Hello,

We are a garden brand and want a boundary-wire robotic lawn mower for family lawns of up to 800 m². We expect to sell 20,000 a year. Our owners are not technicians: they press start, set the cutting height by hand and carry the machine to the shed.

It should cut at least 160 mm wide, at heights from 30 to 50 mm or beyond, in at least five settings. Please provide 60 W of cutting power and 1.5 hours of ordinary mowing per charge. It must climb 30% slopes. Keep it within 700 x 470 x 300 mm and 11 kg.

It has to work with two things we already have. The dock takes the mower nose first. Its two contacts are 204 mm apart and 87 mm above the ground, and supply 29.4 V at 1.5 A. Allow for arriving 15 mm off to the side and 6 mm high or low. The battery pack is 135 x 70 x 42 mm, 720 g, 25.2 V and 4 Ah, on a 150 mm lead with a keyed plug. Owners must be able to change it with a screwdriver.

It lives outdoors all season, in sun, rain and wet clippings, so we need IP44. It must notice when it touches a tree or a toy from any side, and turn away. A large stop control must be obvious from above. Stopping or lifting the machine must bring the blades to rest within 2 seconds, and it must meet EN 50636-2-107. The carrying point must take 190 N, and hand controls must survive a 2 N m twist.

Our contract manufacturer builds garden and household machines. It has moulding, die casting, presswork, machining, welding, painting and electronics assembly, and the usual suppliers of rubber, springs, extrusions, gears, motors and fasteners.

Regards,
Product management

**Design reasoning**

**What the lawn asks for**

I work with a mass of 9.4 kg, which weighs 92 N. On a 30% slope gravity takes 26 N of pull, and I allow 9 N for rolling in grass: 35 N in all. The dock fixes the contact height within 6 mm, so the body must not rise and fall with the cutting height. Climbing and bumping must also be told apart, because both load the wheels.

**Two driven wheels behind, two casters ahead**

Two driven wheels at the rear steer by their difference in speed. The cutter lies 200 mm ahead of their axle and the casters 355 mm ahead. One central caster would be simpler, but its wheel sweeps a 57 mm radius and the blade shield has a 100 mm radius. With 155 mm between the axes they would overlap by 2 mm. Two casters, 92 mm to each side, leave 23 mm.

The battery goes low under the tail, which loads the driven wheels. The motors lie across the middle, with the main board flat above them.

**A shell that moves when it touches something**

A fixed body could sense a bump by motor current. But climbing already takes 35 N, so the threshold would have to lie above that. Instead, the outer shell floats 8 mm each way on four coil-spring posts. I estimate that about 20 N moves it, still to be tested. Three magnets in the shell shift over Hall sensors inside the chassis, and ribs end the travel.

A tail drawn close round the chassis would leave the handle about 11 mm outside it, to take the knock first. So the shell reaches past the handle, by 16 mm at its middle and about 11 mm at its ends, which is more than the float. A hand comes from behind, under the shell's edge, which lies 38 mm above the handle's bar. How well it grips there is to be tested.

The shell is PP, which takes knocks. The deck, lids and stop button stand on the chassis, so pressing them does not read as a collision. The charging plates sit on the shell's nose. Each is 48 x 18 mm, wider and higher than the docking error.

**Cutting with light blades**

A fixed steel bar of 180 x 40 x 2 mm weighs 113 g and carries about 15 J at 3,000 rpm. I use three swinging blades of 35 x 18 x 0.6 mm on a PA6-GF30 disc. Each weighs about 2.6 g and carries 0.7 J, and it folds back when it hits a stone. Its pull on the pivot is 0.0026 kg x 0.073 m x (314 rad/s)², or about 19 N. Acting at most 2 mm from the screw's seat, it bends the 3.1 mm core of the M4 shoulder screw with about 13 MPa, against about 200 MPa at yield.

The pivots lie at 64 mm radius and the tips reach 90 mm, so the cut is 180 mm wide. A brushless motor drives the disc directly: 0.2 N m at 314 rad/s is 63 W. The shield's skirt hangs 4 mm below the blades at the sides and rear, and opens at the front to let grass in.

**Changing the height without moving the dock contacts**

Raising the whole chassis on its wheels would move the contacts by the full range of cut. So only the cutter moves, on two 8 mm rods. The knob stands above the disc, where the motor is in the way of a screw. A 95-tooth gear therefore turns a 19-tooth pinion on a four-start Tr8 x 8 screw beside the motor. One turn of the knob gives 8 x 95/19 = 40 mm, so three quarters of a turn covers 25 to 55 mm in seven settings.

So steep a screw does not hold itself. The moving unit weighs about 1.1 kg and turns the knob back with 11 N x 40 mm/2π = 0.07 N m. Two ball plungers of at least 7 N, in 35° dimples at 19 mm radius, hold 0.19 N m before friction.

A 2 N m twist puts 34 N on the gear teeth and at most 314 N along the screw. The upper end stop stands at the screw and the lower one 13 mm from it, so this force tilts the carrier only a little on its rods.

**Torque and weight kept apart at the wheels**

Each 190 mm wheel needs 35 N x 0.095 m/2 = 1.7 N m on the slope. The 42 mm planetary gearmotors give 2.5 N m rated and 5 N m peak. At 35 rpm the mower runs at 0.35 m/s.

A wheel directly on the gearmotor shaft would hang 60 mm beyond its face. With the whole mower on one wheel, that is 5.5 N m of bending in an 8 mm shaft and its gearbox. Instead, a 12 mm steel axle runs in two 6001 bearings in a PA6-GF30 housing. The outer bearing then sees 92 x 41/16 = 236 N, a tenth of its static rating of about 2,360 N. A loose tang passes on torque only.

**Materials that follow sun, load and wear**

At 20,000 a year nearly all plastic pieces are injection moulded, with draft and walls mostly 2.5 to 3 mm thick. Deck, trim and stop button are ASA for the sun, and the lids are PC. The lids and the PP shell need UV-stabilised grades, which are still to be chosen. Glass-filled PP, PA6 and PBT carry the wheels, tower and motor. Acetal serves for the caster holders and the large gear, which slide on metal. The axle and disc hub are turned, because bearings and a keyed shaft need true diameters. Blades, plates and motor plates are stamped.

Motors, bearings, shaft seals, display, keypad, switch and plugs are bought.

**Keeping water out and stopping the blades**

Tub and cover close on a 3.5 mm silicone cord squeezed to 2.7 mm. Lip seals guard the shafts, a bellows guards the moving cutter, and a membrane vent lets the box breathe. Sensors read magnets through the walls, so they need no openings.

The stop button, a lifted handle or two hanging casters clear a latch that cuts off the motor drivers and shorts the windings. I estimate the disc's inertia at 0.0004 kg m². Stopping it in 2 s takes 0.0004 x 314/2 = 0.06 N m on average, under a third of the motor's rated torque.

**Leads, assembly and service**

Looms run through forks along the tub's sides. The blade motor's lead arches freely over the 30 mm of travel. The charging leads hang slack from the shell to a sealed M8 plug under the nose.

The drives go into the tub from outside, then the cutter and its tower from above. The bellows, shield, disc and casters follow from below. Boards, cover and deck come next, then handle, battery and wheels, and last the shell snaps on and its charging plug is screwed in. Four screws release the battery hatch, and the lead lets the pack be unplugged outside its bay.

**Check against the brief**

- **Size:** met, 637 x 418 x 267 mm.
- **Mass:** met by estimate, 9.4 kg.
- **Cut:** met, 180 mm wide, 25 to 55 mm high, seven settings.
- **Cutting power:** not shown. The motor is listed at 60 W. Its rated torque and speed give 63 W, only 5% above the 60 W asked, and its shaft seal takes a share. The seal's drag and the motor's heat in the sealed box have to be worked out before release, and a stronger motor chosen if less than 60 W is left.
- **Run time:** to be tested. The pack holds 25.2 x 4 = 101 Wh, so 1.5 hours allows 67 W on average. Heavy grass at full cutting power would shorten it.
- **Lawn size:** to be tested. One charge sweeps 0.18 x 0.35 x 5,400 = 340 m² before overlap, and recharging takes at least 2.7 hours.
- **Slope:** torque met, even with one wheel pulling alone: 3.3 N m, within the 5 N m peak. Grip to be tested. With about 70% of the weight on the driven wheels, the studs need a grip of nearly 0.6. Reversing uphill is worse, because weight moves to the casters.
- **Dock and battery:** met in size. The plates reach nearly 24 mm sideways and 9 mm up and down from their middles. Contact pressure on the floating shell is to be tested.
- **Handle at 190 N:** to be tested. Its four ribs on the tub see about 2.2 MPa at the pins.
- **Stop control:** met, a red button of 108 x 42 mm on top.
- **Controls at 2 N m:** to be tested at both stops.
- **Collision sensing:** missed low at the tail. A tree meets the shell there before the handle, but things lower than 132 mm pass under the shell's edge. To be tested elsewhere. Before release the shell's tail must also reach below the handle, as low as the foot of a 30% slope allows, and how a hand then reaches the handle has to be worked out. The model still lacks this lower tail.
- **2 s blade stop, IP44 and EN 50636-2-107:** missed when the tail is lifted by the shell, which now covers the handle. The handle then stays down and the casters still stand, so the latch isn't cleared. Before release such a lift must clear it too, and the model still lacks a sensor for this. To be tested otherwise. The blade tips stay about 100 mm inside the side hem, even with the shell pushed across.

Two weak spots stay open. The stop button needs about 17 N at its middle but 30 N at its front edge, near the hinge. Softer springs or a hinge farther forward must bring that down. The battery hatch is held only near its ends, so its seal is squeezed least at mid-length and needs a leak test. It also needs screws at mid-length or deeper ribs, which the model lacks.

design.py (build123d, millimetres) builds the pieces and their assembly, and ends with product, the parts list, where each made piece names the folder of its shop programs. Its other words: bodies: what moves as one, the first standing still; joins: how the copies of a body hold; joints: a tree, each at 0 in the pose drawn; holds_by: the pair that keeps a setting, or hand, or load; lifted: off the floor for this move; stops: copies that meet at the end of a range; loops: pins that close a linkage; couples: gears, screws, belts and cables; followers: pushed along until they touch; rolls: how it runs on the floor; springs: their two ends; cables: drawn only; order: each copy with the way it comes from, and how far; show: about six seconds of the product at work; along: threaded on before the wire is fixed; flexes: a piece that bends as the hinge; slings: cloth or cord fast to two bodies; yearly: how many are made in a year; spec: the ratings, loads, sizes and flows of such a product; drives: what moves each axis. Part 1 of 4:

FILE: design.py
"""Robotic lawn mower: two driven wheels, two casters, a three-blade disc and a floating shell."""

import functools
import math

from build123d import *

# The origin lies on the floor under the drive axle; the nose points to -x.

# ---- Mouldings
WALL = 3.0
THIN = 2.5
DRAFT = 1.0
RIB_DRAFT, PIN_DRAFT = 0.6, 0.7
SHUT_OFF = 3.0
GRIP, SLIP = 0.22, 0.14  # the flats of a crush seat are so much under what they grip; a slip fit is so much over

# ---- Shell. Creases are (x, y, z) on one side, from the nose to the tail.
HEM_Z = 42
TAIL_HEM_Z = 132
HOOD_WAIST = [(-452, 0, 110), (-449, 58, 110), (-442, 102, 118), (-428, 130, 130), (-398, 145, 140), (-342, 156, 146), (-275, 163, 149), (-195, 166, 152),
              (-125, 168, 154), (-60, 166, 154), (12, 161, 154), (82, 151, 154), (138, 128, 154), (168, 78, 154), (174, 0, 154)]  # tail, which reaches past the handle by more than the float
HOOD_CREASE = [(-434, 0, 163), (-431, 50, 163), (-423, 83, 164), (-410, 107, 169), (-380, 119, 181), (-324, 130, 195), (-262, 140, 207), (-195, 149, 219),
               (-130, 156, 225), (-68, 159, 215), (0, 151, 210), (58, 138, 208), (98, 114, 205), (119, 66, 206), (125, 0, 206)]  # tail
HOOD_RIM = [(-414, 0, 177), (-413, 38, 177), (-410, 61, 178), (-398, 71, 184), (-362, 87, 196), (-308, 105, 208), (-253, 116, 218), (-192, 126, 226),
            (-128, 131, 232), (-66, 131, 232), (-5, 126, 231), (45, 117, 229), (74, 100, 228), (85, 58, 229), (88, 0, 229)]  # tail
HOOD_DRAFT = 3.0
SHELF_FALL = 8
OPENING = [(-404, 57, 8), (-358, 79, 200), (-304, 96, 300), (-192, 116, 400), (-104, 119, 8), (-54, 98, 10), (74, 98, 14)]
OPENING_Z = 160
BUMPER_HEM = [(-462, 0), (-457, 70), (-449, 122), (-438, 160), (-419, 191), (-384, 207), (-322, 207), (-230, 205)]
BUMPER_BELT = [(-461, 0, 70), (-456, 70, 71), (-448, 121, 73), (-436, 158, 81), (-416, 188, 89), (-382, 203, 97), (-322, 203, 104), (-230, 201, 113)]
BUMPER_SHOULDER = [(-459, 0, 113), (-454, 68, 114), (-446, 118, 118), (-433, 151, 123), (-410, 176, 127), (-378, 183, 132), (-322, 181, 139), (-230, 175, 150)]
SHOULDER_BLEND = 3
BUMPER_ROOT = [(-442, 0, 120), (-439, 52, 124), (-430, 90, 140), (-418, 114, 155), (-398, 128, 163), (-368, 136, 167), (-322, 143, 173), (-230, 151, 186)]
# The angular step on each flank, the sill behind it and the hump beside the rear lid: planes through three corners each.
STEP_BACK = [[(-246, 0, HEM_Z), (-246, 200, HEM_Z), (-261, 200, 146)], [(-261, 0, 146), (-261, 200, 146), (-275, 200, 177)]]
STEP_FACES = [*STEP_BACK,
              [(-285, 177, 143), (-276, 155, 175), (-263, 194, 146)],
              [(-285, 177, 143), (-263, 194, 146), (-272, 201, 110)],
              [(-250, 202, HEM_Z), (-275, 202, HEM_Z), (-262, 195, 146)]]
SILL_FACES = [[(-255, 198, HEM_Z), (-104, 197, HEM_Z), (-126, 195, 99)],
              [(-254, 195, 92), (-126, 195, 99), (-230, 167, 110)]]
HUMP_FACES = [[(-52, 108, 246), (42, 111, 243), (-87, 134, 230)],
              [(-52, 108, 246), (-87, 134, 230), (-104, 127, 230)],
              [(-104, 124, 230), (-54, 103, 230), (-52, 104, 246)],
              [(42, 111, 243), (66, 138, 220), (80, 90, 226)],
              [(66, 138, 220), (80, 90, 226), (68, 139, 205)],
              [(-52, 108, 246), (42, 111, 243), (-52, 100, 246)]]
HUMP_IN = 101
HUMP_FOOT_Z = 205
# The wheel arch: (angle, radius, y) about the axle, from its front leg to the tail.
ARCH_CREASE = [(180, 127, 182), (160, 133, 182), (140, 137, 182), (118, 134, 182), (92, 130, 183), (66, 128, 180), (44, 129, 178), (20, 134, 176), (0, 137, 175)]
ARCH_ROOT_R = [136, 139, 143, 146, 146, 143, 141, 141, 143]
ARCH_ROOT_Y = 118
ARCH_LIP_R = [102, 101, 100, 98, 96, 96, 98, 100, 101]
ARCH_LIP_Y, ARCH_LIP_TAPER = 189, 0.05
ARCH_FOOT_Z = 80
ARCH_OPENING = [(180, 105), (150, 104), (120, 103), (90, 101), (55, 102), (20, 106), (0, 108)]

# ---- The spine that cap, lids and surround share: x, crown z, top crease (y, z), side crease (y, z), lower edge z.
SPINE = [(-398, 193, 38, 190, 44, 176, 169), (-358, 209, 44, 206, 66, 193, 188), (-320, 222, 50, 218, 73, 204, 199), (-280, 235, 56, 230, 78, 215, 209),
         (-236, 245, 58, 240, 81, 228, 220), (-191, 252, 60, 248, 84, 237, 228), (-150, 256, 61, 252, 85, 241, 232), (-100, 260, 61, 256, 85, 244, 234),
         (-45, 262, 61, 257, 84, 243, 234), (15, 258, 61, 253, 83, 241, 234), (72, 250, 60, 246, 80, 236, 232)]
CAP_PLAN = [(-392, 0, 150), (-388, 50, 10), (-359, 76), (-359, 42), (-324, 42)]
CAP_BELT_Z, CAP_BROW_Z, CAP_BROW_BACK = 180, 206, 22
CAP_GROOVES, CAP_GROOVE_PITCH = 11, 5
CAP_PANEL, CAP_PANEL_DEEP = (-385, -358, -26, 26, 5), 0.6  # the shallow flute over the brow
FRONT_LID_PLAN = [(-323, 43), (-357.5, 43), (-357.5, 95), (-180, 95), (-159, 60)]
LIFT_FRONT, LIFT_HALF, LIFT_Z = (-204, 19), (25, 34), (250, 262, 254)  # the finger lift on the front lid: z at its front, its top and its feet
SURROUND_PLAN = [(-158, 60), (-179, 95), (-52, 95), (-38.5, 61), (-38.5, 39), (-57, 39)]
SURROUND_NOTCH = (-170, -142, 1.8)  # in its lower edge: from x, to x, how high
SCOOP_Z, SCOOP_R, SCOOP_HALF, SCOOP_BLEND = 244, 50, (33, 41), 8
REAR_LID_PLAN = [(-45, 38), (-35.5, 38), (-35.5, 61), (-50, 95), (52, 95), (67, 60, 10)]
FRONT_HINGE, REAR_HINGE = (-353, 202.5), (-45, 253.5)
HINGE_PIN_D, HINGE_PLAY, BARREL_R, FRONT_OPEN, REAR_OPEN = 6, 0.3, 8, 83, 111
BARREL_RING = (4.5, 1, 0.6)  # the groove at each end of the rear lid's barrel: from the end, width, depth
STOP_X, STOP_LONG, STOP_HALF, STOP_TOP, STOP_CROWN_R, STOP_SKIRT_Z = -101, 42, 54, 267, 330, 247
STOP_BEVEL = (45, 258.5)  # at each end: the y where it leaves the crown, the z where it meets the side

# ---- Deck
PLINTH_PLAN = [(-391, 0, 150), (-387, 47, 9), (-358, 67, 80), (-290, 79.5, 400), (-180, 87, 500), (-40, 86, 500), (68, 83, 12)]
APRON_PLAN = [(-404, 58, 10), (-358, 82, 200), (-304, 99, 300), (-192, 119, 400), (-100, 122, 30), (-50, 108, 30), (74, 106, 16)]
APRON_SIDE = [(-410, 166), (-360, 181), (-300, 195), (-250, 204), (-190, 211), (-130, 217), (-60, 219), (80, 214)]
APRON_LIP = 6
# The ribs beside the lids: front x, rear x, inner y, z there at front and rear, outer y, z there at the rear.
DECK_STEPS = [(-346, -295, 72, 192, 202.5, 94, 197), (-301, -240, 78, 205, 215.5, 102, 207.5), (-247, -196, 84, 218, 225, 114, 211.5),
              (-167, -136, 87, 229, 229.5, 117, 217.5), (-117, -108, 87, 233, 233, 118, 219), (-114, -58, 87, 222, 223, 112, 220)]

DECK_WINDOW = (-31, 53, -53, 53)  # over display and keys
DECK_FEET, DECK_BOSS, DECK_WELL_D = [(-300, 50), (-235, 62), (-20, 72)], 12, 9.4  # screwed from above, under the lids
CAP_SEATS = [(-371, 0, 188), (-338, 20, 199), (-338, -20, 199)]
SURROUND_SEATS = [(-143, 68, 236), (-66, 64, 238)]
LID_RESTS = {"front": (-190, 45, 243), "rear": (36, 65, 238)}
LID_MAGNETS, MAGNET_GAP = {"front": (-250, 0, 226), "rear": (12, 66, 240)}, 0.5
STAY = [(-3.5, -22), (-1.5, -22), (9, 1), (14, 2.7), (30, 2.7), (53, 19), (53, 40), (-4.2, 40)]  # the front lid's legs, from its hinge
STAY_Y, STAY_T, STAY_CATCH = 48.5, 4, (16.5, 23.4)
STOP_HINGE, STOP_PIN, STOP_ARM = (-148, STOP_SKIRT_Z), (5, 4), (THIN, 9)  # the pins' diameter and length; the arms' thickness and depth
STOP_SPRING_Y, STOP_SPIGOT_D, STOP_SEAT_Z, STOP_SPRING_TOP, STOP_TRAVEL = 36, 7.8, 243, 256, 4
STOP_LUG, PLUNGER_D, PLUNGER_RIB, PLUNGER_SWAY = (30, 5), 10.5, 2.6, 2  # the lugs' y and length; the plunger swings forward as it sinks
STOP_SPRING = (0.8, 10, 16)  # wire, outside, free length
STOP_MAGNET_Z = 221

# ---- Charging plates, in their own frame: x along the plate, z out of the nose
PLATE_AT, PLATE_TURN, PLATE_LEAN = (-450.8, 102, 87), 10, 2.5
PLATE_W, PLATE_H, PLATE_T, PLATE_R = 48, 18, 0.8, 2.5
TAB_W, TAB_LONG, TAB_RELIEF = 6.3, 14, 1.2  # a 6.3 x 0.8 push-on terminal
BEZEL_W, BEZEL_H, BEZEL_Z = 54, 24, (-1.2, 1)
BEZEL_WINDOW, BEZEL_CATCH_Z = (44, 19.6), -3.7

# ---- Drive wheel, from its inner face
WHEEL_R = 95
AXLE_Z = WHEEL_R
WHEEL_IN, WHEEL_W = 146, 32  # width
TYRE_R, RIM_R, RING_R = 88, 84, (73.5, 78)
STUDS, STUD_ROWS, STUD_BASE, STUD_TIP = 24, (8, 24), (9, 14), (4.5, 12)  # a row's count; the rows' z; width and length
WEB_Z, HUB_Z = 10, (6, 18)
COVER_FLOOR_Z, COVER_FLOOR_R, COVER_HUB_R, COVER_T = 21, 63, 19, 2
SPOKE = [(14, 5), (50, 11), (60, 35)]  # from the hub by its elbow to the rim, beside the axis of a pair
PAD = [(31, -13, 2), (47, -25, 2), (59, -16, 4), (62, 0, 20), (59, 16, 4), (47, 25, 2), (31, 13, 2)]
SPOKE_ANGLE = 15
WINDOW = [(30, 0), (46, -5.5), (51, -10), (57.5, -26), (63, -6), (63, 6), (57.5, 26), (51, 10), (46, 5.5)]
SNAP_W, SNAP_T, SNAP_BARB = 9, 1.8, 0.7

# ---- Screws in plastic: thread, length, pilot hole, clearance hole, boss
BIG, SMALL, TINY = (4.2, 13, 3.3, 4.7, 9), (2.9, 9.5, 2.3, 3.4, 6.5), (2.2, 6.5, 1.7, 2.5, 4.6)
M4_HOLE = 4.5
MAGNET_D, MAGNET_H = 6, 3

# ---- Tub and cover
TUB_PLAN = [(-408, 84, 20), (-357, 135, 30), (-140, 135, 30), (-112, 120, 30), (86, 120, 20), (116, 90, 20)]
TUB_DRAFT = 1.5
RIM_Z, FLOOR_Z, SUMP_Z, SUMP_RAMP = 138, 88, 55, (-92, -72)
RIM_W, GROOVE_W, GROOVE_DEEP, CORD_D = 7, 4.4, 2.7, 3.5
EARS = [(-419, 45, 180), (-390.3, 117.3, 135), (-330, 146, 90), (-240, 146, 90), (-155, 146, 90), (-72, 130, 90), (64, 130, 90), (127, 25, 0)]  # x, y, the way out
EAR_Z = 124
COVER_Z, HUMP_Z, CONSOLE_Z = 152, 195, 216
COVER_HUMP = [(-273, 92, 48), (66, 92, 12), (66, 36, 6), (109, 36, 8)]
CONSOLE = (-118, 57, -57, 57)
KEYPAD, KEYPAD_SLOT, KEYS = (-28, 50, -50, 50), (42, 45, -40, -28), ((14, 32), (-38, -22, -6, 10))
VENT_AT, SWITCH_AT, SWITCH_RECESS = (-310, 0), (35, 35), (27, 0.6)
CHARGE_AT, CHARGE_HOLE, CHARGE_ELBOW, CHARGE_ARM = (-355, 0), 10.2, 19, 24  # an M8 A panel socket and its angled plug, IEC 61076-2-104
CHARGE_LEAD_D, LOOM_XS, LOOM_Y, LOOM_Z = 2.2, (-296, -130), 105, 112

# ---- Handle. A lift swings its two horns onto the tub's tail, and the magnet in the left one stops the mower.
HANDLE_HINGE, HANDLE_SWING, HANDLE_Y, HANDLE_ARM_W = (122, 82), 8, 60.5, 25.4
HANDLE_BAR, HANDLE_BAR_R = (143, 159, 74, 94), 7  # x from and to, z from and to
HANDLE_Z, HANDLE_BACK, HANDLE_EYE_Z = (62, 121), (127, 134), 112  # heel and horn: their z, and the x of their backs; the z of magnet and spring
CHEEK_T, CHEEK_APART, CHEEK_REACH = 4.5, 29.7, 8.5  # the tub's ribs that carry its pins

# ---- Display module
LCD_MODULE_W = 80  # width of the board
LCD_MODULE_H = 36  # height of the board
LCD_MODULE_PCB = 1.6  # thickness of the board
LCD_MODULE_HX = 75  # screw holes, apart along x
LCD_MODULE_HY = 31  # screw holes, apart along y
LCD_MODULE_HOLE = 2.5  # screw hole
LCD_MODULE_BEZEL_W = 71.3  # metal frame, width
LCD_MODULE_BEZEL_H = 24.3  # metal frame, height
LCD_MODULE_FRONT = 7.6  # metal frame's face over the board
LCD_MODULE_VIEW_W = 64.5  # viewing area, width
LCD_MODULE_VIEW_H = 16  # viewing area, height
LCD_MODULE_COLS = 16  # characters in a line (1: one field of dots)
LCD_MODULE_LINES = 2  # lines (1: one field of dots)
LCD_MODULE_CELL_W = 2.95  # width of a character, or of the field of dots
LCD_MODULE_CELL_H = 5.55  # height of a character, or of the field of dots
LCD_MODULE_STEP_X = 3.55  # character to character
LCD_MODULE_STEP_Y = 5.95  # line to line
LCD_MODULE_PINS = 16  # holes in the pin row, 2.54 apart
LCD_MODULE_PIN_X = -32.0  # pin 1, from the middle
LCD_MODULE_PIN_Y = 15.5  # pin row, from the middle
LCD_MODULE_BACK = 3.6  # depth behind the board's front face
LCD_X, LCD_HOLES, LCD_FRONT = -10, (LCD_MODULE_HY / 2, LCD_MODULE_HX / 2), LCD_MODULE_FRONT + 0.3

# ---- Battery
BATTERY = (70, 135, 42)
BAY, BAY_TOP = (28, 101, -69, 69), 100
BAY_POCKET, BAY_POCKET_TOP = (66, 98, -22, 22), 128  # for the pack's lead and plug
BAY_SOCKET_AT, BAY_SOCKET, BAY_SOCKET_Z = (82, 8), (20, 8), (-8, 15)  # its cut-out, and its ends from the pocket's ceiling
PACK_LEAD_D, PACK_LOOP_Y, PACK_LOOP_R = 4, -7, 12.5  # the lead's slack lies in the pocket, so that the pack is plugged outside the bay
HATCH, HATCH_SCREWS = (21, 108, -88, 88), [(38, 81), (91, 81)]
GASKET_T, GASKET_GAP, FOAM_T, HATCH_GAP, HATCH_RIB, PAD_SIZE, PAD_Y = 1.5, 1.2, 4.5, 3, 7, (50, 20, 4), 42
HATCH_SCREW, SEALING_WASHER = (4.2, 16), (4.3, 9, 1)

# ---- Boards
PCB_T, PCB_CORNER, PCB_HOLE = 1.6, 2, 3.2
MAIN_BOARD, MAIN_HOLES, MAIN_Z = (120, 180), (52, 60), 122
MAIN_REST_AT, MAIN_REST_D, PILLAR_Z = (-42, 0), 4, MAIN_Z - 13  # a rest under the board takes the push on the motors' plugs
WIRE_BOARD, WIRE_HOLE_Y, WIRE_AT = (30, 136), 44, (-384, 103)
HALL_BOARD, HALL_HOLE_X, HALL_STAND, HALL_PLUG = (52, 20), 21, 2, (11, 0)
BUMPS, BUMP_GAP = [(-334, -110, COVER_Z), (-334, 110, COVER_Z), (90, 0, HUMP_Z)], 3  # the shell's magnets: x, y and the roof under each
PLUGS = {"left motor": (-50, -38), "blade motor": (-50, 0), "right motor": (-50, 38), "battery": (32, 80), "switch": (10, 80), "charge": (-12, 80),
         "right lift": (-36, 82), "left lift": (-36, -82), "wire": (-20, -82), "cover": (2, -82), "handle": (25, -82), "display": (54, 4), "keypad": (52, -34)}
WIRE_PLUG = (9, -22)

# ---- Wheel drive, along the axle from the middle of the mower
GEARMOTOR_D, GEARMOTOR_Y, GEARMOTOR_PCD, MOTOR_PILOT = 42, (14, 57, 102), 35, 25
MOTOR_PLATE_D, MOTOR_PLATE_T, MOTOR_PLATE_PCD = 61, 2, 52
NECK_D, NECK_Y, HOUSING_PCD, HOUSING_SQUARE = 62, 130, 84, 74
BEARING_6001, BEARING_608 = (12, 28, 8), (8, 22, 7)
AXLE_BEARINGS_Y = (117, 133)
AXLE_SEAL, AXLE_SEAL_Y = (16, 30, 7), 142
AXLE_D, AXLE_Y, AXLE_FLATS, AXLE_THREAD = 12, (106.5, 176), 8.5, 8
TANG_W, TANG_PLAY, TANG_DEEP, SEAT_OVER, DRIVE_GASKET_D = 5, 0.25, 7, 0.01, 70.6
DOWEL_D, DOWEL_PLAY, DOWEL_SLOT = 4, 0.06, 0.8  # dowels and pilot centre the gearmotor on the axle; the second dowel's hole is so much longer
CIRCLIP_GROOVE = (11.5, 1.1)  # DIN 471

# ---- Cutter, about its own axis and at the lowest cut
CUTTER_X, CUT_LOW, CUT_HIGH, CUT_DRAWN = -200, 25, 55, 40
DOME_R, DOME_Z, DOME_HOLE_R, RING_SCREW_R, RING_SCREWS = 60, 105, 38, 54, 8
MODULE, GEAR_TEETH, PINION_TEETH, GEAR_Z = 1.25, 95, 19, (170, 177)
GUIDE_R = MODULE * (GEAR_TEETH + PINION_TEETH) / 2
ROD_D, ROD_LONG, ROD_ANGLE, ROD_FLOAT, GUIDE_Z, SOCKET_Z = 8, 80, 45, 0.4, (97, 135), 101
BUSH_D, BUSH_LONG, BUSH_FLANGE = 10, 7.5, 15  # its seat is reamed H7
LEAD_D, LEAD_PITCH, LEAD_STARTS = 8, 2, 4  # Tr8 x 8 (P2), ISO 2904
LEAD_ROOT, LEAD_FLANK = (5.5, 0.6), 15  # diameter and width of its root
JOURNAL_D, JOURNAL_FLAT, JOURNAL_PLAY, END_PLAY = 5, 4, 0.04, 0.5
KNOB_RISE, CUT_STEP = LEAD_PITCH * LEAD_STARTS * GEAR_TEETH / PINION_TEETH, 5  # of height: a turn of the knob, a click
CUP_R, CUP_FLOOR_Z, CUP_TOP, NUT_Z, NUT_BOSS_D, LEAD_NOTCH = 35, 56, 130, 119, 15.4, ROD_ANGLE / 2
NUT_BARREL, NUT_FLANGE, NUT_PCD = (10.2, 10, 5), (22, 3.5), 16  # the flanged Tr8 nut: diameter, then length over and under its seat
BLADE_INSERT, PINION_HUB, PINION_GROOVE = (4, 5.6, 6), 11, (4, 0.74)  # heat-set insert: thread, hole, length; DIN 6799
BLADE_MOTOR_D, BLADE_MOTOR_LONG, BLADE_MOTOR_PCD, SHAFT_D, SHAFT_THREAD_DEEP = 57, 52, 38, 8, 11
KEY, KEYWAY_DEEP = (2, 14), (1.2, 1)  # DIN 6885 A: width and length; in shaft and hub
SHAFT_SEAL, SHAFT_SEAL_Z = (10, 22, 7), 48
SHIELD_Z, SHIELD_R, SHIELD_SCREW_R = 46, 100, 28.5
SHIELD_MOUTH, SHIELD_SKIRT = (-70, 3), (-45, -4)  # its edge ahead of the first x and behind the second, over the blades' plane
HUB_LEVELS, HUB_DS, HUB_PCD = (30, 33, 39, 47), (14, 44, 20), 32
DISC_R, BLADE_R = 76, 64
BLADE, BLADE_HOLE, BLADE_HEEL, BLADE_BEVEL, BLADE_LAND = (35, 18, 0.6), 6.3, 9, 20, 0.05
BLADE_SCREW_HEAD, BLADE_SCREW_SHOULDER, BLADE_SCREW_THREAD, BLADE_SCREW_SOCKET = (10, 3), (6, 1.2), (4, 6.5), (3, 1.8)
BLADE_WASHER = (4.3, 9, 0.8)  # ISO 7089: the blade's upper running face
TOWER_PLAN, TOWER_Z, TOWER_EARS = (-68, 88, -85, 85, 55), (103, 169), [(-58, 75), (78, 75)]
DETENT_R, DETENT_ANGLE, DETENT_FLANK, DETENT_BALL = 19, 135, 35, (1.75, 1.05)  # the ball's radius, and its centre under the gear
CROWN_R, CROWN_TOP, KEY_ANGLES = (9.4, 12.6), 188.5, (0, 110, 250)  # keys unevenly spaced, so that gear, spindle and knob go together one way
KNOB_D, KNOB_Z, STEM_D, COLLAR_TOP = 50, (232, 242), 16, 199
TICK = (1, 0.4, 4)  # width, depth, and the length of the lowest cut's; each next is 1 longer

# ---- Casters, about the swivel
CASTER_AT, TRAIL, CASTER_R, CASTER_W, CASTER_DROP = (-355, 92), 22, 35, 24, 10
FORK_TOP, FORK_GAP, STEM_Z, CASTER_STEM_D, HOLDER_D, HOLDER_TOP = 84, 26.6, (71, 127), 10, 20, 112
CASTER_SOCKET_TOP, HOLDER_BORE = 128.5, 10.2
CASTER_PIN_HEAD, CASTER_PIN_LONG, PIN_PLAY, STEM_PLAY, STEM_GRIP = (13, 2.5), 37, 0.06, 0.1, 8

# ---- Shell posts
POSTS = [(-290, 122, 0), (94, 70, 90)]  # x, y, turn of the foot
POST_SPRING, POST_SCREW_X = (2, 14, 25), 13  # wire, outside, length
SPIGOT_D = 10.3  # it spreads the spring's end coils
BALL_D, BALL_Z, SOCKET_D, SOCKET_SEAT_Z = 10, 190, 16, 186
FLOAT, POST_BEND_Z = 8, COVER_Z + WALL + POST_SPRING[2] / 2
BUFFERS = {"nose": (-70, -20, 20, 70), "flank": (-352, -195), "tail": (-HANDLE_Y, 0, HANDLE_Y), "hump": 88}  # where ribs in the shell end its float


# ---------------------------------------------------------------- shapes that recur

def slope(degrees):
    return math.tan(math.radians(degrees))


def polar(radius, degrees):
    return radius * math.cos(math.radians(degrees)), radius * math.sin(math.radians(degrees))


def circle_of(radius, count, start=0.0):
    return [polar(radius, start + 360 * k / count) for k in range(count)]


def both(points):
    """Each point and its twin across the middle plane."""
    return [(p[0], side * p[1], *p[2:]) for p in points for side in (-1, 1)]


def twins(shape):
    return [shape, shape.mirror(Plane.XZ)]


def block(x0, x1, y0, y1, z0, z1):
    return Solid.make_box(x1 - x0, y1 - y0, z1 - z0, Plane((x0, y0, z0)))


def peg(x, y, z0, z1, d, draft=RIB_DRAFT):
    """A round of diameter d at z0 that narrows toward z1; it widens with a negative draft."""
    plane = Plane((x, y, z0), x_dir=(1, 0, 0), z_dir=(0, 0, z1 - z0))
    if not draft:
        return Solid.make_cylinder(d / 2, abs(z1 - z0), plane)
    return Solid.make_cone(d / 2, d / 2 - abs(z1 - z0) * slope(draft), abs(z1 - z0), plane)


def outline(corners, grow=0.0, z=0.0):
    """A closed line through corners (x, y, radius), anticlockwise, moved outward by grow."""
    spots = [Vector(c[0], c[1], z) for c in corners]
    runs = []
    for k, spot in enumerate(spots):
        a, b = (spot - spots[k - 1]).normalized(), (spots[(k + 1) % len(spots)] - spot).normalized()
        turn = math.atan2(a.cross(b).Z, a.dot(b))
        tip = spot + Vector(a.Y + b.Y, -a.X - b.X) * (grow / (1 + a.dot(b)))
        radius = corners[k][2] if len(corners[k]) > 2 else 0
        radius = max(radius + grow * math.copysign(1, turn), 0.3) if radius else 0
        back = radius * math.tan(abs(turn) / 2)
        runs.append((tip - a * back, tip + (b - a).normalized() * (radius / math.cos(turn / 2) - radius), tip + b * back, radius))
    edges = []
    for (start, middle, end, radius), following in zip(runs, runs[1:] + runs[:1]):
        edges += [Edge.make_three_point_arc(start, middle, end)] if radius else []
        edges.append(Edge.make_line(end, following[0]))
    return Wire(edges)


def prism(corners, z0, z1, grow=0.0, draft=DRAFT):
    """An outline at z0, drawn to z1 and narrowing by the draft."""
    if not draft:
        return Solid.extrude(Face(outline(corners, grow, z0)), (0, 0, z1 - z0))
    return Solid.make_loft([outline(corners, grow, z0), outline(corners, grow - abs(z1 - z0) * slope(draft), z1)], ruled=True)


def oblong(x0, x1, y0, y1, radius=0):
    return [(x0, y0, radius), (x1, y0, radius), (x1, y1, radius), (x0, y1, radius)]


def mirrored(half):
    """A whole outline from its +y half, given from the nose to the tail."""
    return [(x, -y, *r) for x, y, *r in half if y] + list(half[::-1])


def across(profile, y0, y1):
    """A side view (x, z), drawn from y0 to y1."""
    return Solid.extrude(Face(Wire.make_polygon([(x, y0, z) for x, z in profile])), (0, y1 - y0, 0))


def spun(profile):
    """A section (radius, z), turned about Z."""
    return Solid.revolve(Face(Wire.make_polygon([(r, 0, z) for r, z in profile])), 360, Axis.Z)


def faceted(stock, faces, inside, wall=0.0):
    """The stock cut back to planes through three corners each, moved toward the point inside by wall."""
    for corners in faces:
        a, b, c = map(Vector, corners)
        normal = (b - a).cross(c - a).normalized()
        normal *= math.copysign(1, normal.dot(Vector(inside) - a))
        stock = stock.split(Plane(a + normal * wall, z_dir=normal), keep=Keep.TOP)
    return stock


def around(half):
    """A closed crease from its +y half."""
    return [Vector(p) for p in half[::-1] if p[1] or p == half[-1]] + [Vector(x, -y, z) for x, y, z in half[:-1]]


def smooth(points, like, closed=True):
    """A spline through points."""
    spots = like + like[:1] * closed
    steps = [0.0]
    for a, b in zip(spots, spots[1:]):
        steps.append(steps[-1] + (b - a).length ** 0.7)
    return Edge.make_spline(points, periodic=closed, parameters=steps)


def inward(rings, wall, closed=True):
    """Creases moved into the body by wall, on the mitre of the two faces that meet in each."""
    moved = []
    for k, ring in enumerate(rings):
        curve, row = smooth(ring, rings[1], closed), []
        for i, spot in enumerate(ring):
            way = curve.tangent_at(spot)
            normals = [way.cross(rings[j + 1][i] - rings[j][i]).normalized() for j in (k - 1, k) if 0 <= j < len(rings) - 1]
            row.append(spot - (normals[0] + normals[-1]) * (wall / (1 + normals[0].dot(normals[-1]))))
        moved.append(row)
    return moved


def ruled(rings, like, closed=True):
    """A solid whose faces run straight from crease to crease; the first and last crease are flat."""
    wires = [Wire([smooth(ring, like, closed)] + ([] if closed else [Edge.make_line(ring[-1], ring[0])])) for ring in rings]
    return Solid.make_loft(wires, ruled=True)


def level(ring, z):
    return [Vector(p.X, p.Y, z) for p in ring]


def drawn_in(ring, by, rise=0.0):
    """A closed crease moved inward in plan, and up by rise; by may differ from point to point."""
    curve, flat = smooth(level(ring, 0), ring), level(ring, 0)
    steps = by if isinstance(by, list) else [by] * len(ring)
    return [p + Vector(0, 0, 1).cross(curve.tangent_at(q)) * step + Vector(0, 0, rise) for p, q, step in zip(ring, flat, steps)]


def cup(body, room, z):
    """The wall between a body and the room in it, from the level z up."""
    skins, rims = [], []
    for solid in (body, room):
        faces = solid.split(Plane.XY.offset(z)).faces().sort_by(lambda f: f.bounding_box(optimal=False).max.Z)
        skins += faces[1:]
        rims.append(faces[0].outer_wire())
    return Solid(Shell([*skins, Face(rims[0], rims[1:])]))


def ring_of(shape, count, start=0.0):
    return [shape.rotate(Axis.Z, start + 360 * k / count) for k in range(count)]


def crush_seat(x, y, mouth, floor, d):
    """A pocket of six or twelve sides, whose flats give way to a round and grip it."""
    sides = 12 if d > 15 else 6
    corners = [(x + a, y + b) for a, b in circle_of((d - GRIP) / 2 / math.cos(math.pi / sides), sides)]
    return prism(corners, mouth, floor, abs(mouth - floor) / 2 * slope(RIB_DRAFT), RIB_DRAFT)


def sleeve(bore, outside, length):
    with BuildPart() as tube:
        with BuildSketch():
            Circle(outside / 2)
            Circle(bore / 2, mode=Mode.SUBTRACT)
        extrude(amount=length)
    return tube.part


def band(corners, z0, z1, inner, outer, draft=RIB_DRAFT):
    """A wall along an outline, between two distances from it, thinning toward z1."""
    return prism(corners, z0, z1, outer, draft).cut(prism(corners, z0, z1, inner, -draft))


def rib(a, b, z0, z1, thick=1.8, draft=RIB_DRAFT):
    """An upright rib from a to b in plan, thinning toward z1."""
    way = Vector(b) - Vector(a)
    shape = prism(oblong(0, way.length, -thick / 2, thick / 2), z0, z1, draft=draft)
    return Location((*a, 0), math.degrees(math.atan2(way.Y, way.X))) * shape


def pilot(x, y, z, way, screw, deep=None):
    """The hole for a thread-forming screw that enters at z, going up (1) or down (-1)."""
    return peg(x, y, z, z + way * (deep or screw[1] - 1), screw[2] + 0.1, PIN_DRAFT)


def cross(x, y, z0, z1, d, thick=2.2):
    """Two ribs that cross in a round, thinning toward z1."""
    return rib((x - d, y), (x + d, y), z0, z1, thick).fuse(rib((x, y - d), (x, y + d), z0, z1, thick)) & peg(x, y, z0, z1, d, PIN_DRAFT)


# ---------------------------------------------------------------- shell

def hood(wall):
    """The shell's middle. Inside the rim it runs on as a shelf, which the opening cuts away."""
    waist, crease, rim = map(around, (HOOD_WAIST, HOOD_CREASE, HOOD_RIM))
    foot_z = HEM_Z - 16 + wall
    foot = level(drawn_in(waist, [(foot_z - p.Z) * slope(HOOD_DRAFT) for p in waist]), foot_z)
    shelf = [Vector(-150 + (p.X + 150) * 0.88, p.Y * 0.62, p.Z - SHELF_FALL) for p in rim]
    rings = [foot, waist, crease, rim, shelf]
    if wall:
        rings = inward(rings, wall)
        rings[0] = level(rings[0], foot_z)
    pit = level([Vector(-150 + (p.X + 150) * 0.7, p.Y * 0.3) for p in rim], OPENING_Z + 6 - wall)
    return ruled([*rings, pit], crease)


def bumper(wall):
    """The skirt round the nose, with its belt and shoulder."""
    line = lambda half: [Vector(x, y, z) for x, y, z in half[:0:-1]] + [Vector(x, -y, z) for x, y, z in half]
    belt, shoulder, root = line(BUMPER_BELT), line(BUMPER_SHOULDER), line(BUMPER_ROOT)
    hem = line([(x, y, HEM_Z) for x, y in BUMPER_HEM])
    foot_z = HEM_Z - 12 + wall
    foot = [p + (p - q) * ((HEM_Z - foot_z) / (q.Z - HEM_Z)) for p, q in zip(hem, belt)]
    rings = [foot, belt, shoulder, root]
    if wall:
        rings = inward(rings, wall, closed=False)
        rings = [level(rings[0], foot_z), *rings[1:]]
    blend = [[p + (q - p).normalized() * SHOULDER_BLEND for p, q in zip(rings[2], rings[k])] for k in (1, 3)]
    rings[2:3] = rings[2:3] if wall else blend
    end = BUMPER_HEM[-1][0]
    crown = level([Vector(end + (p.X - end) * 0.8, p.Y * 0.7) for p in root], BUMPER_ROOT[-1][2] + 2 - wall)
    rings = [[Vector(end, p.Y, p.Z) if i in (0, len(ring) - 1) else p for i, p in enumerate(ring)] for ring in (*rings, crown)]
    return faceted(ruled(rings, belt, closed=False), STEP_BACK, (-400, 0, 100), wall)


def arch(wall):
    """The flare over the right wheel."""
    def line(rows):
        spots = [Vector(polar(r, a)[0], y, AXLE_Z + polar(r, a)[1]) for a, r, y in rows]
        return [spots[0] + Vector(-2, 0, -30), *spots, spots[-1] + Vector(2, 0, -30)]

    on_lip = lambda p, back: Vector(p.X, ARCH_LIP_Y - back - p.X * ARCH_LIP_TAPER, p.Z)
    angles = [a for a, _, _ in ARCH_CREASE]
    crease = line(ARCH_CREASE)
    rings = [line([(a, r, ARCH_ROOT_Y) for a, r in zip(angles, ARCH_ROOT_R)]), crease, [on_lip(p, 0) for p in line([(a, r, 0) for a, r in zip(angles, ARCH_LIP_R)])]]
    if wall:
        root, middle, lip = inward(rings, wall, closed=False)
        rings = [[Vector(p.X, ARCH_ROOT_Y + wall, p.Z) for p in root], middle, [on_lip(p, wall) for p in lip]]
    return ruled(rings, crease, closed=False).split(Plane.XY.offset(ARCH_FOOT_Z + wall))


def below_hem():
    """All under the shell's lower edge, which rises over the wheels and stays high at the tail."""
    spots = [(polar(r, a)[0], -300, AXLE_Z + polar(r, a)[1]) for a, r in ARCH_OPENING]
    leg = spots[0][0] - 4.5
    corners = [spots[-1], (spots[-1][0], -300, 0), (leg, -300, 0), (leg, -300, HEM_Z - 1)]
    opening = Wire([Edge.make_spline([corners[-1], *spots]), *(Edge.make_line(a, b) for a, b in zip(corners, corners[1:]))])
    return Solid.extrude(Face(opening), (0, 600, 0)).fuse(block(-600, 300, -300, 300, -50, HEM_Z), block(0, 300, -300, 300, 0, TAIL_HEM_Z))


@functools.cache
def shell_body(wall):
    """The shell as a solid, or what lies more than wall under its skin."""
    foot_z = HEM_Z - 8 + wall
    step = faceted(block(-300 + wall, -230, 120 + wall, 220, foot_z, 200), STEP_FACES, (-268, 170, 100), wall)
    sill = faceted(block(-270 + wall, -80 - wall, 130 + wall, 220, foot_z - 1, 200), SILL_FACES, (-200, 170, 60), wall)
    hump = faceted(block(-120, 100, HUMP_IN + wall, 146 - wall, HUMP_FOOT_Z + wall, 260), HUMP_FACES, (0, 110, 220), wall)
    return hood(wall).fuse(bumper(wall), *twins(step), *twins(sill), *twins(arch(wall)), *twins(hump))


def plate_place(side):
    """The middle of a charging plate."""
    x, y, z = PLATE_AT
    back, aside = polar(1, PLATE_TURN)
    out = Vector(-back, side * aside, slope(PLATE_LEAN))
    return Plane((x, side * y, z), x_dir=Vector(0, 0, 1).cross(out), z_dir=out).location


def centred(width, height, radius=0):
    return oblong(-width / 2, width / 2, -height / 2, height / 2, radius)


def plate_window(out=6):
    """The recess for a bezel and the window behind it, flared for a slide that leaves straight ahead."""
    flare, inner = -PLATE_TURN - 2, BEZEL_CATCH_Z - 1.5
    return prism(centred(BEZEL_W, BEZEL_H, 4), BEZEL_Z[0], out, 0.1, flare).fuse(prism(centred(*BEZEL_WINDOW, 1.5), inner, BEZEL_Z[0], 1.5 * slope(flare), flare))


def shell_opening():
    return prism(mirrored(OPENING), OPENING_Z, 270, draft=-SHUT_OFF)


def buffers():
    """Ribs that stand edge-on to the chassis all round, and meet its rim and its tail hump at the end of the float."""
    low, gap = RIM_Z - 8, RIM_W + FLOAT + 0.1
    nose, flank, tail = TUB_PLAN[0][0] - gap, TUB_PLAN[1][1] + gap, TUB_PLAN[-1][0] + gap
    lines = [*(((nose, y), (nose - 40, y)) for y in BUFFERS["nose"]), *(((tail, y), (tail + 50, y)) for y in BUFFERS["tail"]),
             *(((x, side * flank), (x, side * (flank + 40))) for x in BUFFERS["flank"] for side in (-1, 1))]
    x, hump = BUFFERS["hump"], COVER_HUMP[-1][1] - (SOCKET_SEAT_Z - COVER_Z + 5) * slope(TUB_DRAFT)
    return [rib(a, b, low, 200, 1.6, -RIB_DRAFT) for a, b in lines] + twins(rib((x, hump + FLOAT), (x, POSTS[1][1] - 6.5), SOCKET_SEAT_Z + 1, 240, 1.8, -RIB_DRAFT))


def make_shell():
    sockets = [peg(x, y, SOCKET_SEAT_Z, 240, SOCKET_D + 4, -RIB_DRAFT).cut(peg(x, y, SOCKET_SEAT_Z, 240, SOCKET_D)) for x, y, _ in both(POSTS)]
    holders = [peg(x, y, z + BUMP_GAP, 240, MAGNET_D + 4, -RIB_DRAFT).cut(crush_seat(x, y, z + BUMP_GAP, z + BUMP_GAP + MAGNET_H, MAGNET_D), peg(x, y, z + BUMP_GAP, 240, MAGNET_D - 1))
               for x, y, z in BUMPS]
    with BuildPart() as shell:
        add(cup(shell_body(0), shell_body(WALL).cut(*sockets, *holders, *buffers()), HEM_Z - 2))
        add([below_hem(), shell_opening(), *(plate_place(side) * plate_window() for side in (-1, 1))], mode=Mode.SUBTRACT)
    return shell.part


def make_bezel():
    back, front = BEZEL_Z
    floor, (wide, high) = front - PLATE_T + 0.2, BEZEL_WINDOW
    arm = wide / 2 - 0.1
    with BuildPart() as bezel:
        with BuildSketch(Plane.XY.offset(back)):
            RectangleRounded(BEZEL_W, BEZEL_H, 4)
        extrude(amount=front - back)
        chamfer(bezel.faces().sort_by(Axis.Z)[-1].edges(), 0.5)
        with BuildSketch(Plane.XY.offset(floor)):
            RectangleRounded(PLATE_W + 0.3, PLATE_H + 0.3, PLATE_R)
        extrude(amount=front - floor, mode=Mode.SUBTRACT)
        # Behind the face: slots for the plate's tabs, locating ribs and two snap arms
        with BuildSketch():
            with Locations(*[(0, side * (PLATE_H / 2 - PLATE_T)) for side in (-1, 1)]):
                Rectangle(TAB_W + SLIP, 2 * PLATE_T + 0.1)
            with Locations(*[(side * (arm + 0.75), 0) for side in (-1, 1)]):
                Rectangle(1.5, 9)
        extrude(amount=3, both=True, mode=Mode.SUBTRACT)
        with BuildSketch(Plane.XY.offset(back)):
            with GridLocations(26, high - 1.6, 2, 2):
                Rectangle(12, 1.4)
        extrude(amount=-2.8)
        hook = [(arm - 1.1, back), (arm - 1, BEZEL_CATCH_Z - 2.5), (arm - 0.1, BEZEL_CATCH_Z - 2.5), (arm + 0.5, BEZEL_CATCH_Z - 0.5), (arm + 0.5, BEZEL_CATCH_Z), (arm, BEZEL_CATCH_Z), (arm, back)]
        add(ring_of(across(hook, -4, 4), 2))
    return bezel.part


def make_charging_plate():
    """From its outer face down; two tabs are bent back, and one of them takes the lead."""
    half, bend = PLATE_H / 2, 2 * PLATE_T
    with BuildPart() as plate:
        with BuildSketch(Plane.YZ):
            with Locations((0, -TAB_LONG)):
                RectangleRounded(PLATE_H, 2 * TAB_LONG, bend)
                RectangleRounded(PLATE_H - 2 * PLATE_T, 2 * (TAB_LONG - PLATE_T), bend - PLATE_T, mode=Mode.SUBTRACT)
                Rectangle(2 * PLATE_H, 2 * TAB_LONG, align=(Align.CENTER, Align.MAX), mode=Mode.SUBTRACT)
        extrude(amount=TAB_W / 2, both=True)
        with BuildSketch():
            RectangleRounded(PLATE_W, PLATE_H, PLATE_R)
            with Locations((0, half), (0, -half)):
                Rectangle(TAB_W + 2 * TAB_RELIEF, 2 * bend, mode=Mode.SUBTRACT)  # bend reliefs
        extrude(amount=-PLATE_T)
    return plate.part


def make_post_foot():
    wire, outside, _ = POST_SPRING
    with BuildPart() as foot:
        add(prism(centred(2 * POST_SCREW_X + 11, 16, 5), WALL, 0))
        add(spun([(0, WALL), (SPIGOT_D / 2, WALL), (SPIGOT_D / 2, WALL + 4), (outside / 2 - wire - 0.7, WALL + 7), (0, WALL + 7)]))
        add(peg(0, 0, 0, WALL + 4.5, 6, 3), mode=Mode.SUBTRACT)
        with GridLocations(2 * POST_SCREW_X, 0, 2, 1):
            Hole(BIG[3] / 2)
    return foot.part


def make_post_spring():
    wire, outside, length = POST_SPRING
    return sleeve(outside - 2 * wire, outside, length)


def make_post_ball():
    """From the face that the spring bears on."""
    wire, outside, length = POST_SPRING
    spigot, centre = SPIGOT_D / 2, BALL_Z - COVER_Z - WALL - length
    with BuildPart() as stud:
        add(spun([(0, -7), (spigot - 0.7, -7), (spigot, -4), (spigot, 0), (outside / 2, 0), (outside / 2, 1.2), (3.4, 2.6), (3.2, centre), (0, centre)]))
        with Locations((0, 0, centre)):
            Sphere(BALL_D / 2)
        add(spun([(0, -7), (3, -7), (2.8, -1), (1.8, 1), (1.6, centre + 1.6), (0, centre + 2)]), mode=Mode.SUBTRACT)
    return stud.part


def make_post_socket():
    """From its flange's seat; the mouth is narrower than the ball."""
    centre = BALL_Z - SOCKET_SEAT_Z
    with BuildPart() as socket:
        add(spun([(6.4, -2), (SOCKET_D / 2 + 2, -2), (SOCKET_D / 2 + 2, 0), (SOCKET_D / 2 + 0.35, 0), (SOCKET_D / 2 + 0.25, 8), (SOCKET_D / 2 - 2.5, 11.5), (0, 11.5), (0, centre),
                  (4.4, centre), (4.4, 0.8)]))
        with Locations((0, 0, centre)):
            Sphere(BALL_D / 2 + 0.02, mode=Mode.SUBTRACT)
    return socket.part


# ---------------------------------------------------------------- deck, lids and stop button

def under(profile, drop=0.0):
    """All below a smooth side view (x, z), lowered by drop."""
    spots = [(x, -200, z - drop) for x, z in profile]
    corners = [spots[-1], (spots[-1][0], -200, 100), (spots[0][0], -200, 100), spots[0]]
    return Solid.extrude(Face(Wire([Edge.make_spline(spots), *(Edge.make_line(a, b) for a, b in zip(corners, corners[1:]))])), (0, 400, 0))


def plinth_top(drop=0.0):
    return under([(row[0], row[-1]) for row in SPINE], drop)


@functools.cache
def spine(wall):
    """The body that cap, lids and surround are cut from: a crowned top, a broad bevel and a short side."""
    sections = []
    for x, crown, y1, z1, y2, z2, low in SPINE:
        foot = low - 8 + wall
        ways = [Vector(0, y1, 2 * (z1 - crown)), Vector(0, y2 - y1, z2 - z1), Vector(0, slope(4), -1)]
        normals = [Vector(0, -w.Z, w.Y).normalized() for w in ways]
        top, side = (Vector(x, y, z) - (a + b) * (wall / (1 + a.dot(b))) for y, z, a, b in zip((y1, y2), (z1, z2), normals, normals[1:]))
        base = Vector(x, side.Y + (side.Z - foot) * slope(4), foot)
        corners = [top, side, base, *(Vector(p.X, -p.Y, p.Z) for p in (base, side, top))]
        sections.append(Wire([Edge.make_three_point_arc(corners[-1], (x, 0, crown - wall), top), *(Edge.make_line(a, b) for a, b in zip(corners, corners[1:]))]))
    return Solid.make_loft(sections)


def spine_plan(plan, true_at, inset=0.0):
    """The upright outline of a piece of the spine, with its draft; the plan holds at the height true_at."""
    return prism(mirrored(plan), 150, 275, grow=(true_at - 150) * slope(DRAFT) - inset)


def hinge_notch(hinge):
    """The slot that comes down over a lid's pins."""
    x, z = hinge
    half, flare = (HINGE_PIN_D + HINGE_PLAY) / 2, 25 * slope(SHUT_OFF)
    return across([(x - half - flare, z - 25), (x + half + flare, z - 25), (x + half, z), (x - half, z)], -50, 50).fuse(hinge_pin(hinge, -50, 50, 2 * half))


def hinge_pin(hinge, y0, y1, d=HINGE_PIN_D):
    return Solid.make_cylinder(d / 2, y1 - y0, Plane((hinge[0], y0, hinge[1]), x_dir=(1, 0, 0), z_dir=(0, 1, 0)))


def roof_bosses(seats):
    return [peg(x, y, z, 280, SMALL[4] - 0.4, -RIB_DRAFT).cut(pilot(x, y, z, 1, SMALL, 20)) for x, y, z in seats]


def cap_nose(wall):
    """The cap's plan, with its front leaning back above the belt."""
    nose = [c for c in CAP_PLAN if len(c) > 2]
    plan = lambda back: mirrored([(x + back, y, r) for x, y, r in nose] + [(-345 + back, 89), (-290, 89)])
    lines = [outline(plan(0), 0.6 - wall, 160), outline(plan(0), -wall, CAP_BELT_Z - wall * 0.4), outline(plan(CAP_BROW_BACK * 1.5), -wall * 1.2, CAP_BELT_Z + (CAP_BROW_Z - CAP_BELT_Z) * 1.5)]
    return Solid.make_loft(lines, ruled=True)


def cap_seam(inset=0.0):
    return spine_plan([(-420, 95), (CAP_PLAN[2][0], 95), *CAP_PLAN[3:]], CAP_BROW_Z, inset)


def make_front_cap():
    spots = [(k - (CAP_GROOVES - 1) / 2) * CAP_GROOVE_PITCH for k in range(CAP_GROOVES)]
    front = outline(mirrored([c for c in CAP_PLAN if len(c) > 2] + [(-345, 89)]))
    grooves = [peg(front.closest_points(Vector(-420, y))[0].X - 0.45, y, 165, CAP_BELT_Z + 3, 1.5, -DRAFT) for y in spots]
    with BuildPart() as cap:
        add(spine(0) & cap_seam() & cap_nose(0))
        add((spine(THIN) & cap_seam(THIN) & cap_nose(THIN)).cut(*roof_bosses(CAP_SEATS)), mode=Mode.SUBTRACT)
        add([plinth_top(-0.4), hinge_notch(FRONT_HINGE), *grooves], mode=Mode.SUBTRACT)
        add(prism(oblong(*CAP_PANEL), CAP_BROW_Z - 8, CAP_BROW_Z + 8, draft=-10).cut(spine(CAP_PANEL_DEEP)), mode=Mode.SUBTRACT)
    return cap.part


def finger_lift(wall):
    (x, half), (front, top, foot) = LIFT_FRONT, LIFT_Z
    back = FRONT_LID_PLAN[-1][0]
    faces = [[(x, -half, front), (x, half, front), (back, 0, top)],
             *([(x, s * half, front), (back, s * LIFT_HALF[0], top), (back, s * LIFT_HALF[1], foot)] for s in (-1, 1))]
    return faceted(block(x - 5, back + 8, -45, 45, 240, 270), faces, (back - 5, 0, 245), wall)


def rest_pegs(lid):
    x, y, z = LID_RESTS[lid]
    return twins(peg(x, y, z, 280, 3, -DRAFT))


def magnet_boss(lid):
    x, y, z = LID_MAGNETS[lid]
    face = z + MAGNET_GAP / 2
    return peg(x, y, face, 280, MAGNET_D + 3.2, -RIB_DRAFT).cut(peg(x, y, face, face + MAGNET_H, MAGNET_D + SLIP, 0), peg(x, y, face, 280, MAGNET_D - 0.6))


def stay_catch(dx):
    """The point of a leg's back edge that stands dx behind the hinge when the lid is open."""
    a, b = (Vector(*corner).rotate(Axis.Z, FRONT_OPEN) for corner in STAY[1:3])
    return FRONT_HINGE[0] + dx, FRONT_HINGE[1] + a.Y + (b.Y - a.Y) * (dx - a.X) / (b.X - a.X)


def stay_slot():
    """The way of a leg through the deck, up to the hood that stops it."""
    lip, end, x0 = *map(stay_catch, STAY_CATCH), FRONT_HINGE[0] - 4.5
    return across([(x0 - 2, 180), (end[0] + 2, 180), stay_catch(STAY_CATCH[1] + 2), lip, (x0 - 2, lip[1])], 0, 60) & prism(oblong(x0, end[0], STAY_Y - 3.2, STAY_Y + 3.2), lip[1], 175, draft=-SHUT_OFF)


def under_front_lid():
    """The lid's front corners stand clear of the deck, to swing."""
    return plinth_top(-0.4).fuse(block(-450, -300, -200, 200, 100, FRONT_HINGE[1] - 9.5))


def make_front_lid():
    x, z = FRONT_HINGE
    edge = FRONT_LID_PLAN[0][1]
    lugs = twins(prism(oblong(x - 4, x + 4, edge - 1, edge + 1), z - 3.6, 230, draft=-DRAFT)) + twins(rib((x, edge), (x, STAY_Y), z - 3.6, 230, 2.4, -DRAFT))
    leg = across([(x + dx, z + dz) for dx, dz in STAY], 0, 60) & rib((x - 10, STAY_Y), (x + 60, STAY_Y), 180, 245, STAY_T - 0.3, -RIB_DRAFT)
    with BuildPart() as lid:
        add([spine(0), finger_lift(0)])
        add(spine_plan(FRONT_LID_PLAN, CAP_BROW_Z), mode=Mode.INTERSECT)
        add([spine(THIN).fuse(finger_lift(THIN)).cut(*lugs, *rest_pegs("front"), magnet_boss("front")), under_front_lid()], mode=Mode.SUBTRACT)
        add(twins(hinge_pin(FRONT_HINGE, edge - 7.5, edge + 1)) + twins(leg & spine(1).fuse(plinth_top())))
    return lid.part


def scoop(wall):
    """The hollow for a finger behind the front lid: a round bottom, blended into leaning sides."""
    front, back = SURROUND_PLAN[0][0], STOP_X - STOP_LONG / 2
    plan = mirrored([(front - 15, SCOOP_HALF[0] - 3), (back + 15, SCOOP_HALF[1] + 3)])
    with BuildPart() as hollow:
        add(hinge_pin((front, SCOOP_Z + SCOOP_R), -70, 70, 2 * (SCOOP_R + wall)) & prism(plan, SCOOP_Z - wall, 275, grow=wall * 0.6, draft=-25))
        fillet(hollow.edges().filter_by(lambda edge: edge.center().Z < SCOOP_Z + 10).sort_by(Axis.X)[-2:], SCOOP_BLEND + wall)
    return hollow.part


def surround_notch():
    start, end, high = SURROUND_NOTCH
    return plinth_top(-0.4 - high) & prism(oblong(start, end, 78, 199), 240, 220, draft=-SHUT_OFF)

def stop_plan():
    return oblong(STOP_X - STOP_LONG / 2, STOP_X + STOP_LONG / 2, -STOP_HALF, STOP_HALF, 4)


def make_surround():
    level_z, (x, z), (d, long) = REAR_HINGE[1], STOP_HINGE, STOP_PIN
    # Pads that close the cradles of the button's pins, and pegs that its lugs rise against
    keepers = twins(prism(oblong(x - 3, x + 3, STOP_HALF + 0.8, STOP_HALF + long), z + d / 2 + 0.03, 280, draft=-DRAFT))
    keepers += twins(peg(STOP_X + STOP_LONG / 2 + STOP_LUG[1] - 1, STOP_LUG[0], STOP_SKIRT_Z + THIN, 280, 3, -DRAFT))
    room = (spine(THIN) & spine_plan(SURROUND_PLAN, level_z, THIN)).cut(scoop(THIN), *roof_bosses(both(SURROUND_SEATS)), *keepers)
    with BuildPart() as surround:
        add((spine(0) & spine_plan(SURROUND_PLAN, level_z)).cut(scoop(0)))
        add([room, plinth_top(-0.4), hinge_notch(REAR_HINGE), stop_window(), *twins(surround_notch())], mode=Mode.SUBTRACT)
    return surround.part


def stop_window():
    """It is longer than the button, whose top swings aft."""
    return prism([(x + 0.8 * (x > STOP_X), y, r) for x, y, r in stop_plan()], STOP_SKIRT_Z, 275, grow=0.4, draft=-DRAFT)


def make_rear_lid():
    x, z = REAR_HINGE
    half = REAR_LID_PLAN[0][1]
    open_front = [(-70, 95), *REAR_LID_PLAN[-2:]]
    cheeks = twins(prism(oblong(x - 6, x + 5, half - 2.2, half + 2), z - 3.6, 280, draft=-DRAFT))
    barrel = hinge_pin(REAR_HINGE, -50, 50, 2 * BARREL_R).cut(hinge_pin(REAR_HINGE, -50, 50, 2 * (BARREL_R - THIN)).cut(*cheeks)) & block(x - 10, x + 1, -50, 50, z + 0.5, 280)
    start, wide, deep = half - BARREL_RING[0], *BARREL_RING[1:]
    ring = hinge_pin(REAR_HINGE, start - wide, start, 2 * BARREL_R + 4).cut(hinge_pin(REAR_HINGE, 0, half, 2 * (BARREL_R - deep))) & block(x - 12, x + 1, 0, half, z, 280)
    with BuildPart() as lid:
        add(spine(0) & spine_plan(REAR_LID_PLAN, z))
        add([(spine(THIN) & spine_plan(open_front, z, THIN)).cut(*cheeks, *rest_pegs("rear"), magnet_boss("rear")), plinth_top(-0.4)], mode=Mode.SUBTRACT)
        add([barrel & spine_plan([(x - 12, half), (x + 12, half)], z), *twins(hinge_pin(REAR_HINGE, half - 1.5, half + 8))])
        add(twins(ring), mode=Mode.SUBTRACT)
    return lid.part


def stop_crown(wall):
    return Solid.make_cylinder(STOP_CROWN_R - wall, 80, Plane((STOP_X - 40, 0, STOP_TOP - STOP_CROWN_R), z_dir=(1, 0, 0), x_dir=(0, 0, -1)))


def stop_body(wall):
    y, z = STOP_BEVEL
    crown = STOP_TOP - STOP_CROWN_R + math.sqrt(STOP_CROWN_R ** 2 - y ** 2)
    bevels = [[(0, side * y, crown), (STOP_X, side * y, crown), (STOP_X, side * STOP_HALF, z)] for side in (-1, 1)]
    return faceted(prism(stop_plan(), STOP_SKIRT_Z - wall, 275, grow=-wall, draft=2) & stop_crown(wall), bevels, (STOP_X, 0, STOP_SKIRT_Z), wall)


def stop_swing():
    """The button turns until its plunger's rib lands on the deck."""
    half = PLUNGER_RIB / 2 - (STOP_TOP - STOP_SKIRT_Z) * slope(RIB_DRAFT)
    return math.degrees(math.asin(STOP_TRAVEL / (STOP_X + half - STOP_HINGE[0])))


def make_stop_button():
    """It swings on two arms, so that a press anywhere on it lowers the magnet in its middle."""
    (x, z), (d, long), (thick, deep) = STOP_HINGE, STOP_PIN, STOP_ARM
    front, back, y = STOP_X - STOP_LONG / 2, STOP_X + STOP_LONG / 2, STOP_HALF - thick / 2
    # The magnet's plunger with its stop rib, two spring seats, crossed ribs against twisting, the arms with their pins and two lugs
    inside = [cross(STOP_X, 0, STOP_TOP, STOP_MAGNET_Z, PLUNGER_D, PLUNGER_RIB), rib((STOP_X, -9.5), (STOP_X, 9.5), STOP_TOP, STOP_SEAT_Z + STOP_TRAVEL, PLUNGER_RIB),
              *twins(rib((front + 2, 2 - STOP_HALF), (back - 2, STOP_HALF - 2), STOP_TOP, STOP_SKIRT_Z + 2))]
    inside += [cross(STOP_X, side * STOP_SPRING_Y, STOP_TOP, end, size, 2.4) for side in (-1, 1) for end, size in ((STOP_SPRING_TOP - 3.5, STOP_SPIGOT_D), (STOP_SPRING_TOP, 13))]
    side_view = across([(x - 4, z + 4), (x - 4, z - 3), (front, z - deep), (back - 8, z), (front + 6, z), (front + 6, z + 4)], 0, 60)
    arm = rib((x - 3, y), (back, y), z, z - deep - 1, thick).fuse(rib((x - 3, y), (front + 5, y), z, z + d / 2, thick)) & side_view
    lug = prism(oblong(back - 1, back + STOP_LUG[1], STOP_LUG[0] - 4, STOP_LUG[0] + 4), STOP_SKIRT_Z, STOP_SKIRT_Z + THIN)
    with BuildPart() as button:
        add(stop_body(0))
        fillet(button.edges().filter_by(lambda edge: edge.bounding_box().min.Z > STOP_SKIRT_Z + 1), 1.5)
        add(stop_body(THIN), mode=Mode.SUBTRACT)
        add([shape & stop_body(1).fuse(block(front + 4, back - 4, -15, 15, STOP_MAGNET_Z, STOP_SKIRT_Z)) for shape in inside])
        add([*twins(arm), *twins(hinge_pin(STOP_HINGE, y, STOP_HALF + long, d - 0.02)), *twins(lug)])
        add(peg(STOP_X, 0, STOP_MAGNET_Z, STOP_MAGNET_Z + MAGNET_H, MAGNET_D + SLIP, 0), mode=Mode.SUBTRACT)
    return button.part


def make_stop_spring():
    wire, outside, _ = STOP_SPRING
    return sleeve(outside - 2 * wire, outside, STOP_SPRING_TOP - STOP_SEAT_Z)


def deck_step(row, wall):
    x0, x1, y0, front_z, rear_z, y1, outer_z = row
    top = [(x0, y0, front_z), (x1, y0, rear_z), (x1, y1, outer_z)]
    return faceted(prism(oblong(x0, x1, 60, y1), 175, 245, grow=1.2 - wall, draft=1.5), [top], (x1, y0, 100), wall)


def deck_body(wall):
    plinth = prism(mirrored(PLINTH_PLAN), 150 - wall, 245, grow=1.3 - wall).fuse(*(shape for row in DECK_STEPS for shape in twins(deck_step(row, wall))))
    apron = prism(mirrored(APRON_PLAN), 145 - wall, 245, grow=1 - wall) & under(APRON_SIDE, wall)
    seats = [peg(x, y, z - wall, 160, 12.4 - 2 * wall, -DRAFT) for x, y, z in (*CAP_SEATS, *both([*SURROUND_SEATS, *LID_RESTS.values(), (STOP_X, STOP_SPRING_Y, STOP_SEAT_Z)]))]
    return apron.fuse(plinth & plinth_top(wall), *seats)


def deck_feet():
    """The tops of the cover's bosses."""
    return [(x, y, (COVER_Z if x < COVER_HUMP[0][0] else HUMP_Z) + DECK_BOSS) for x, y in both(DECK_FEET)]
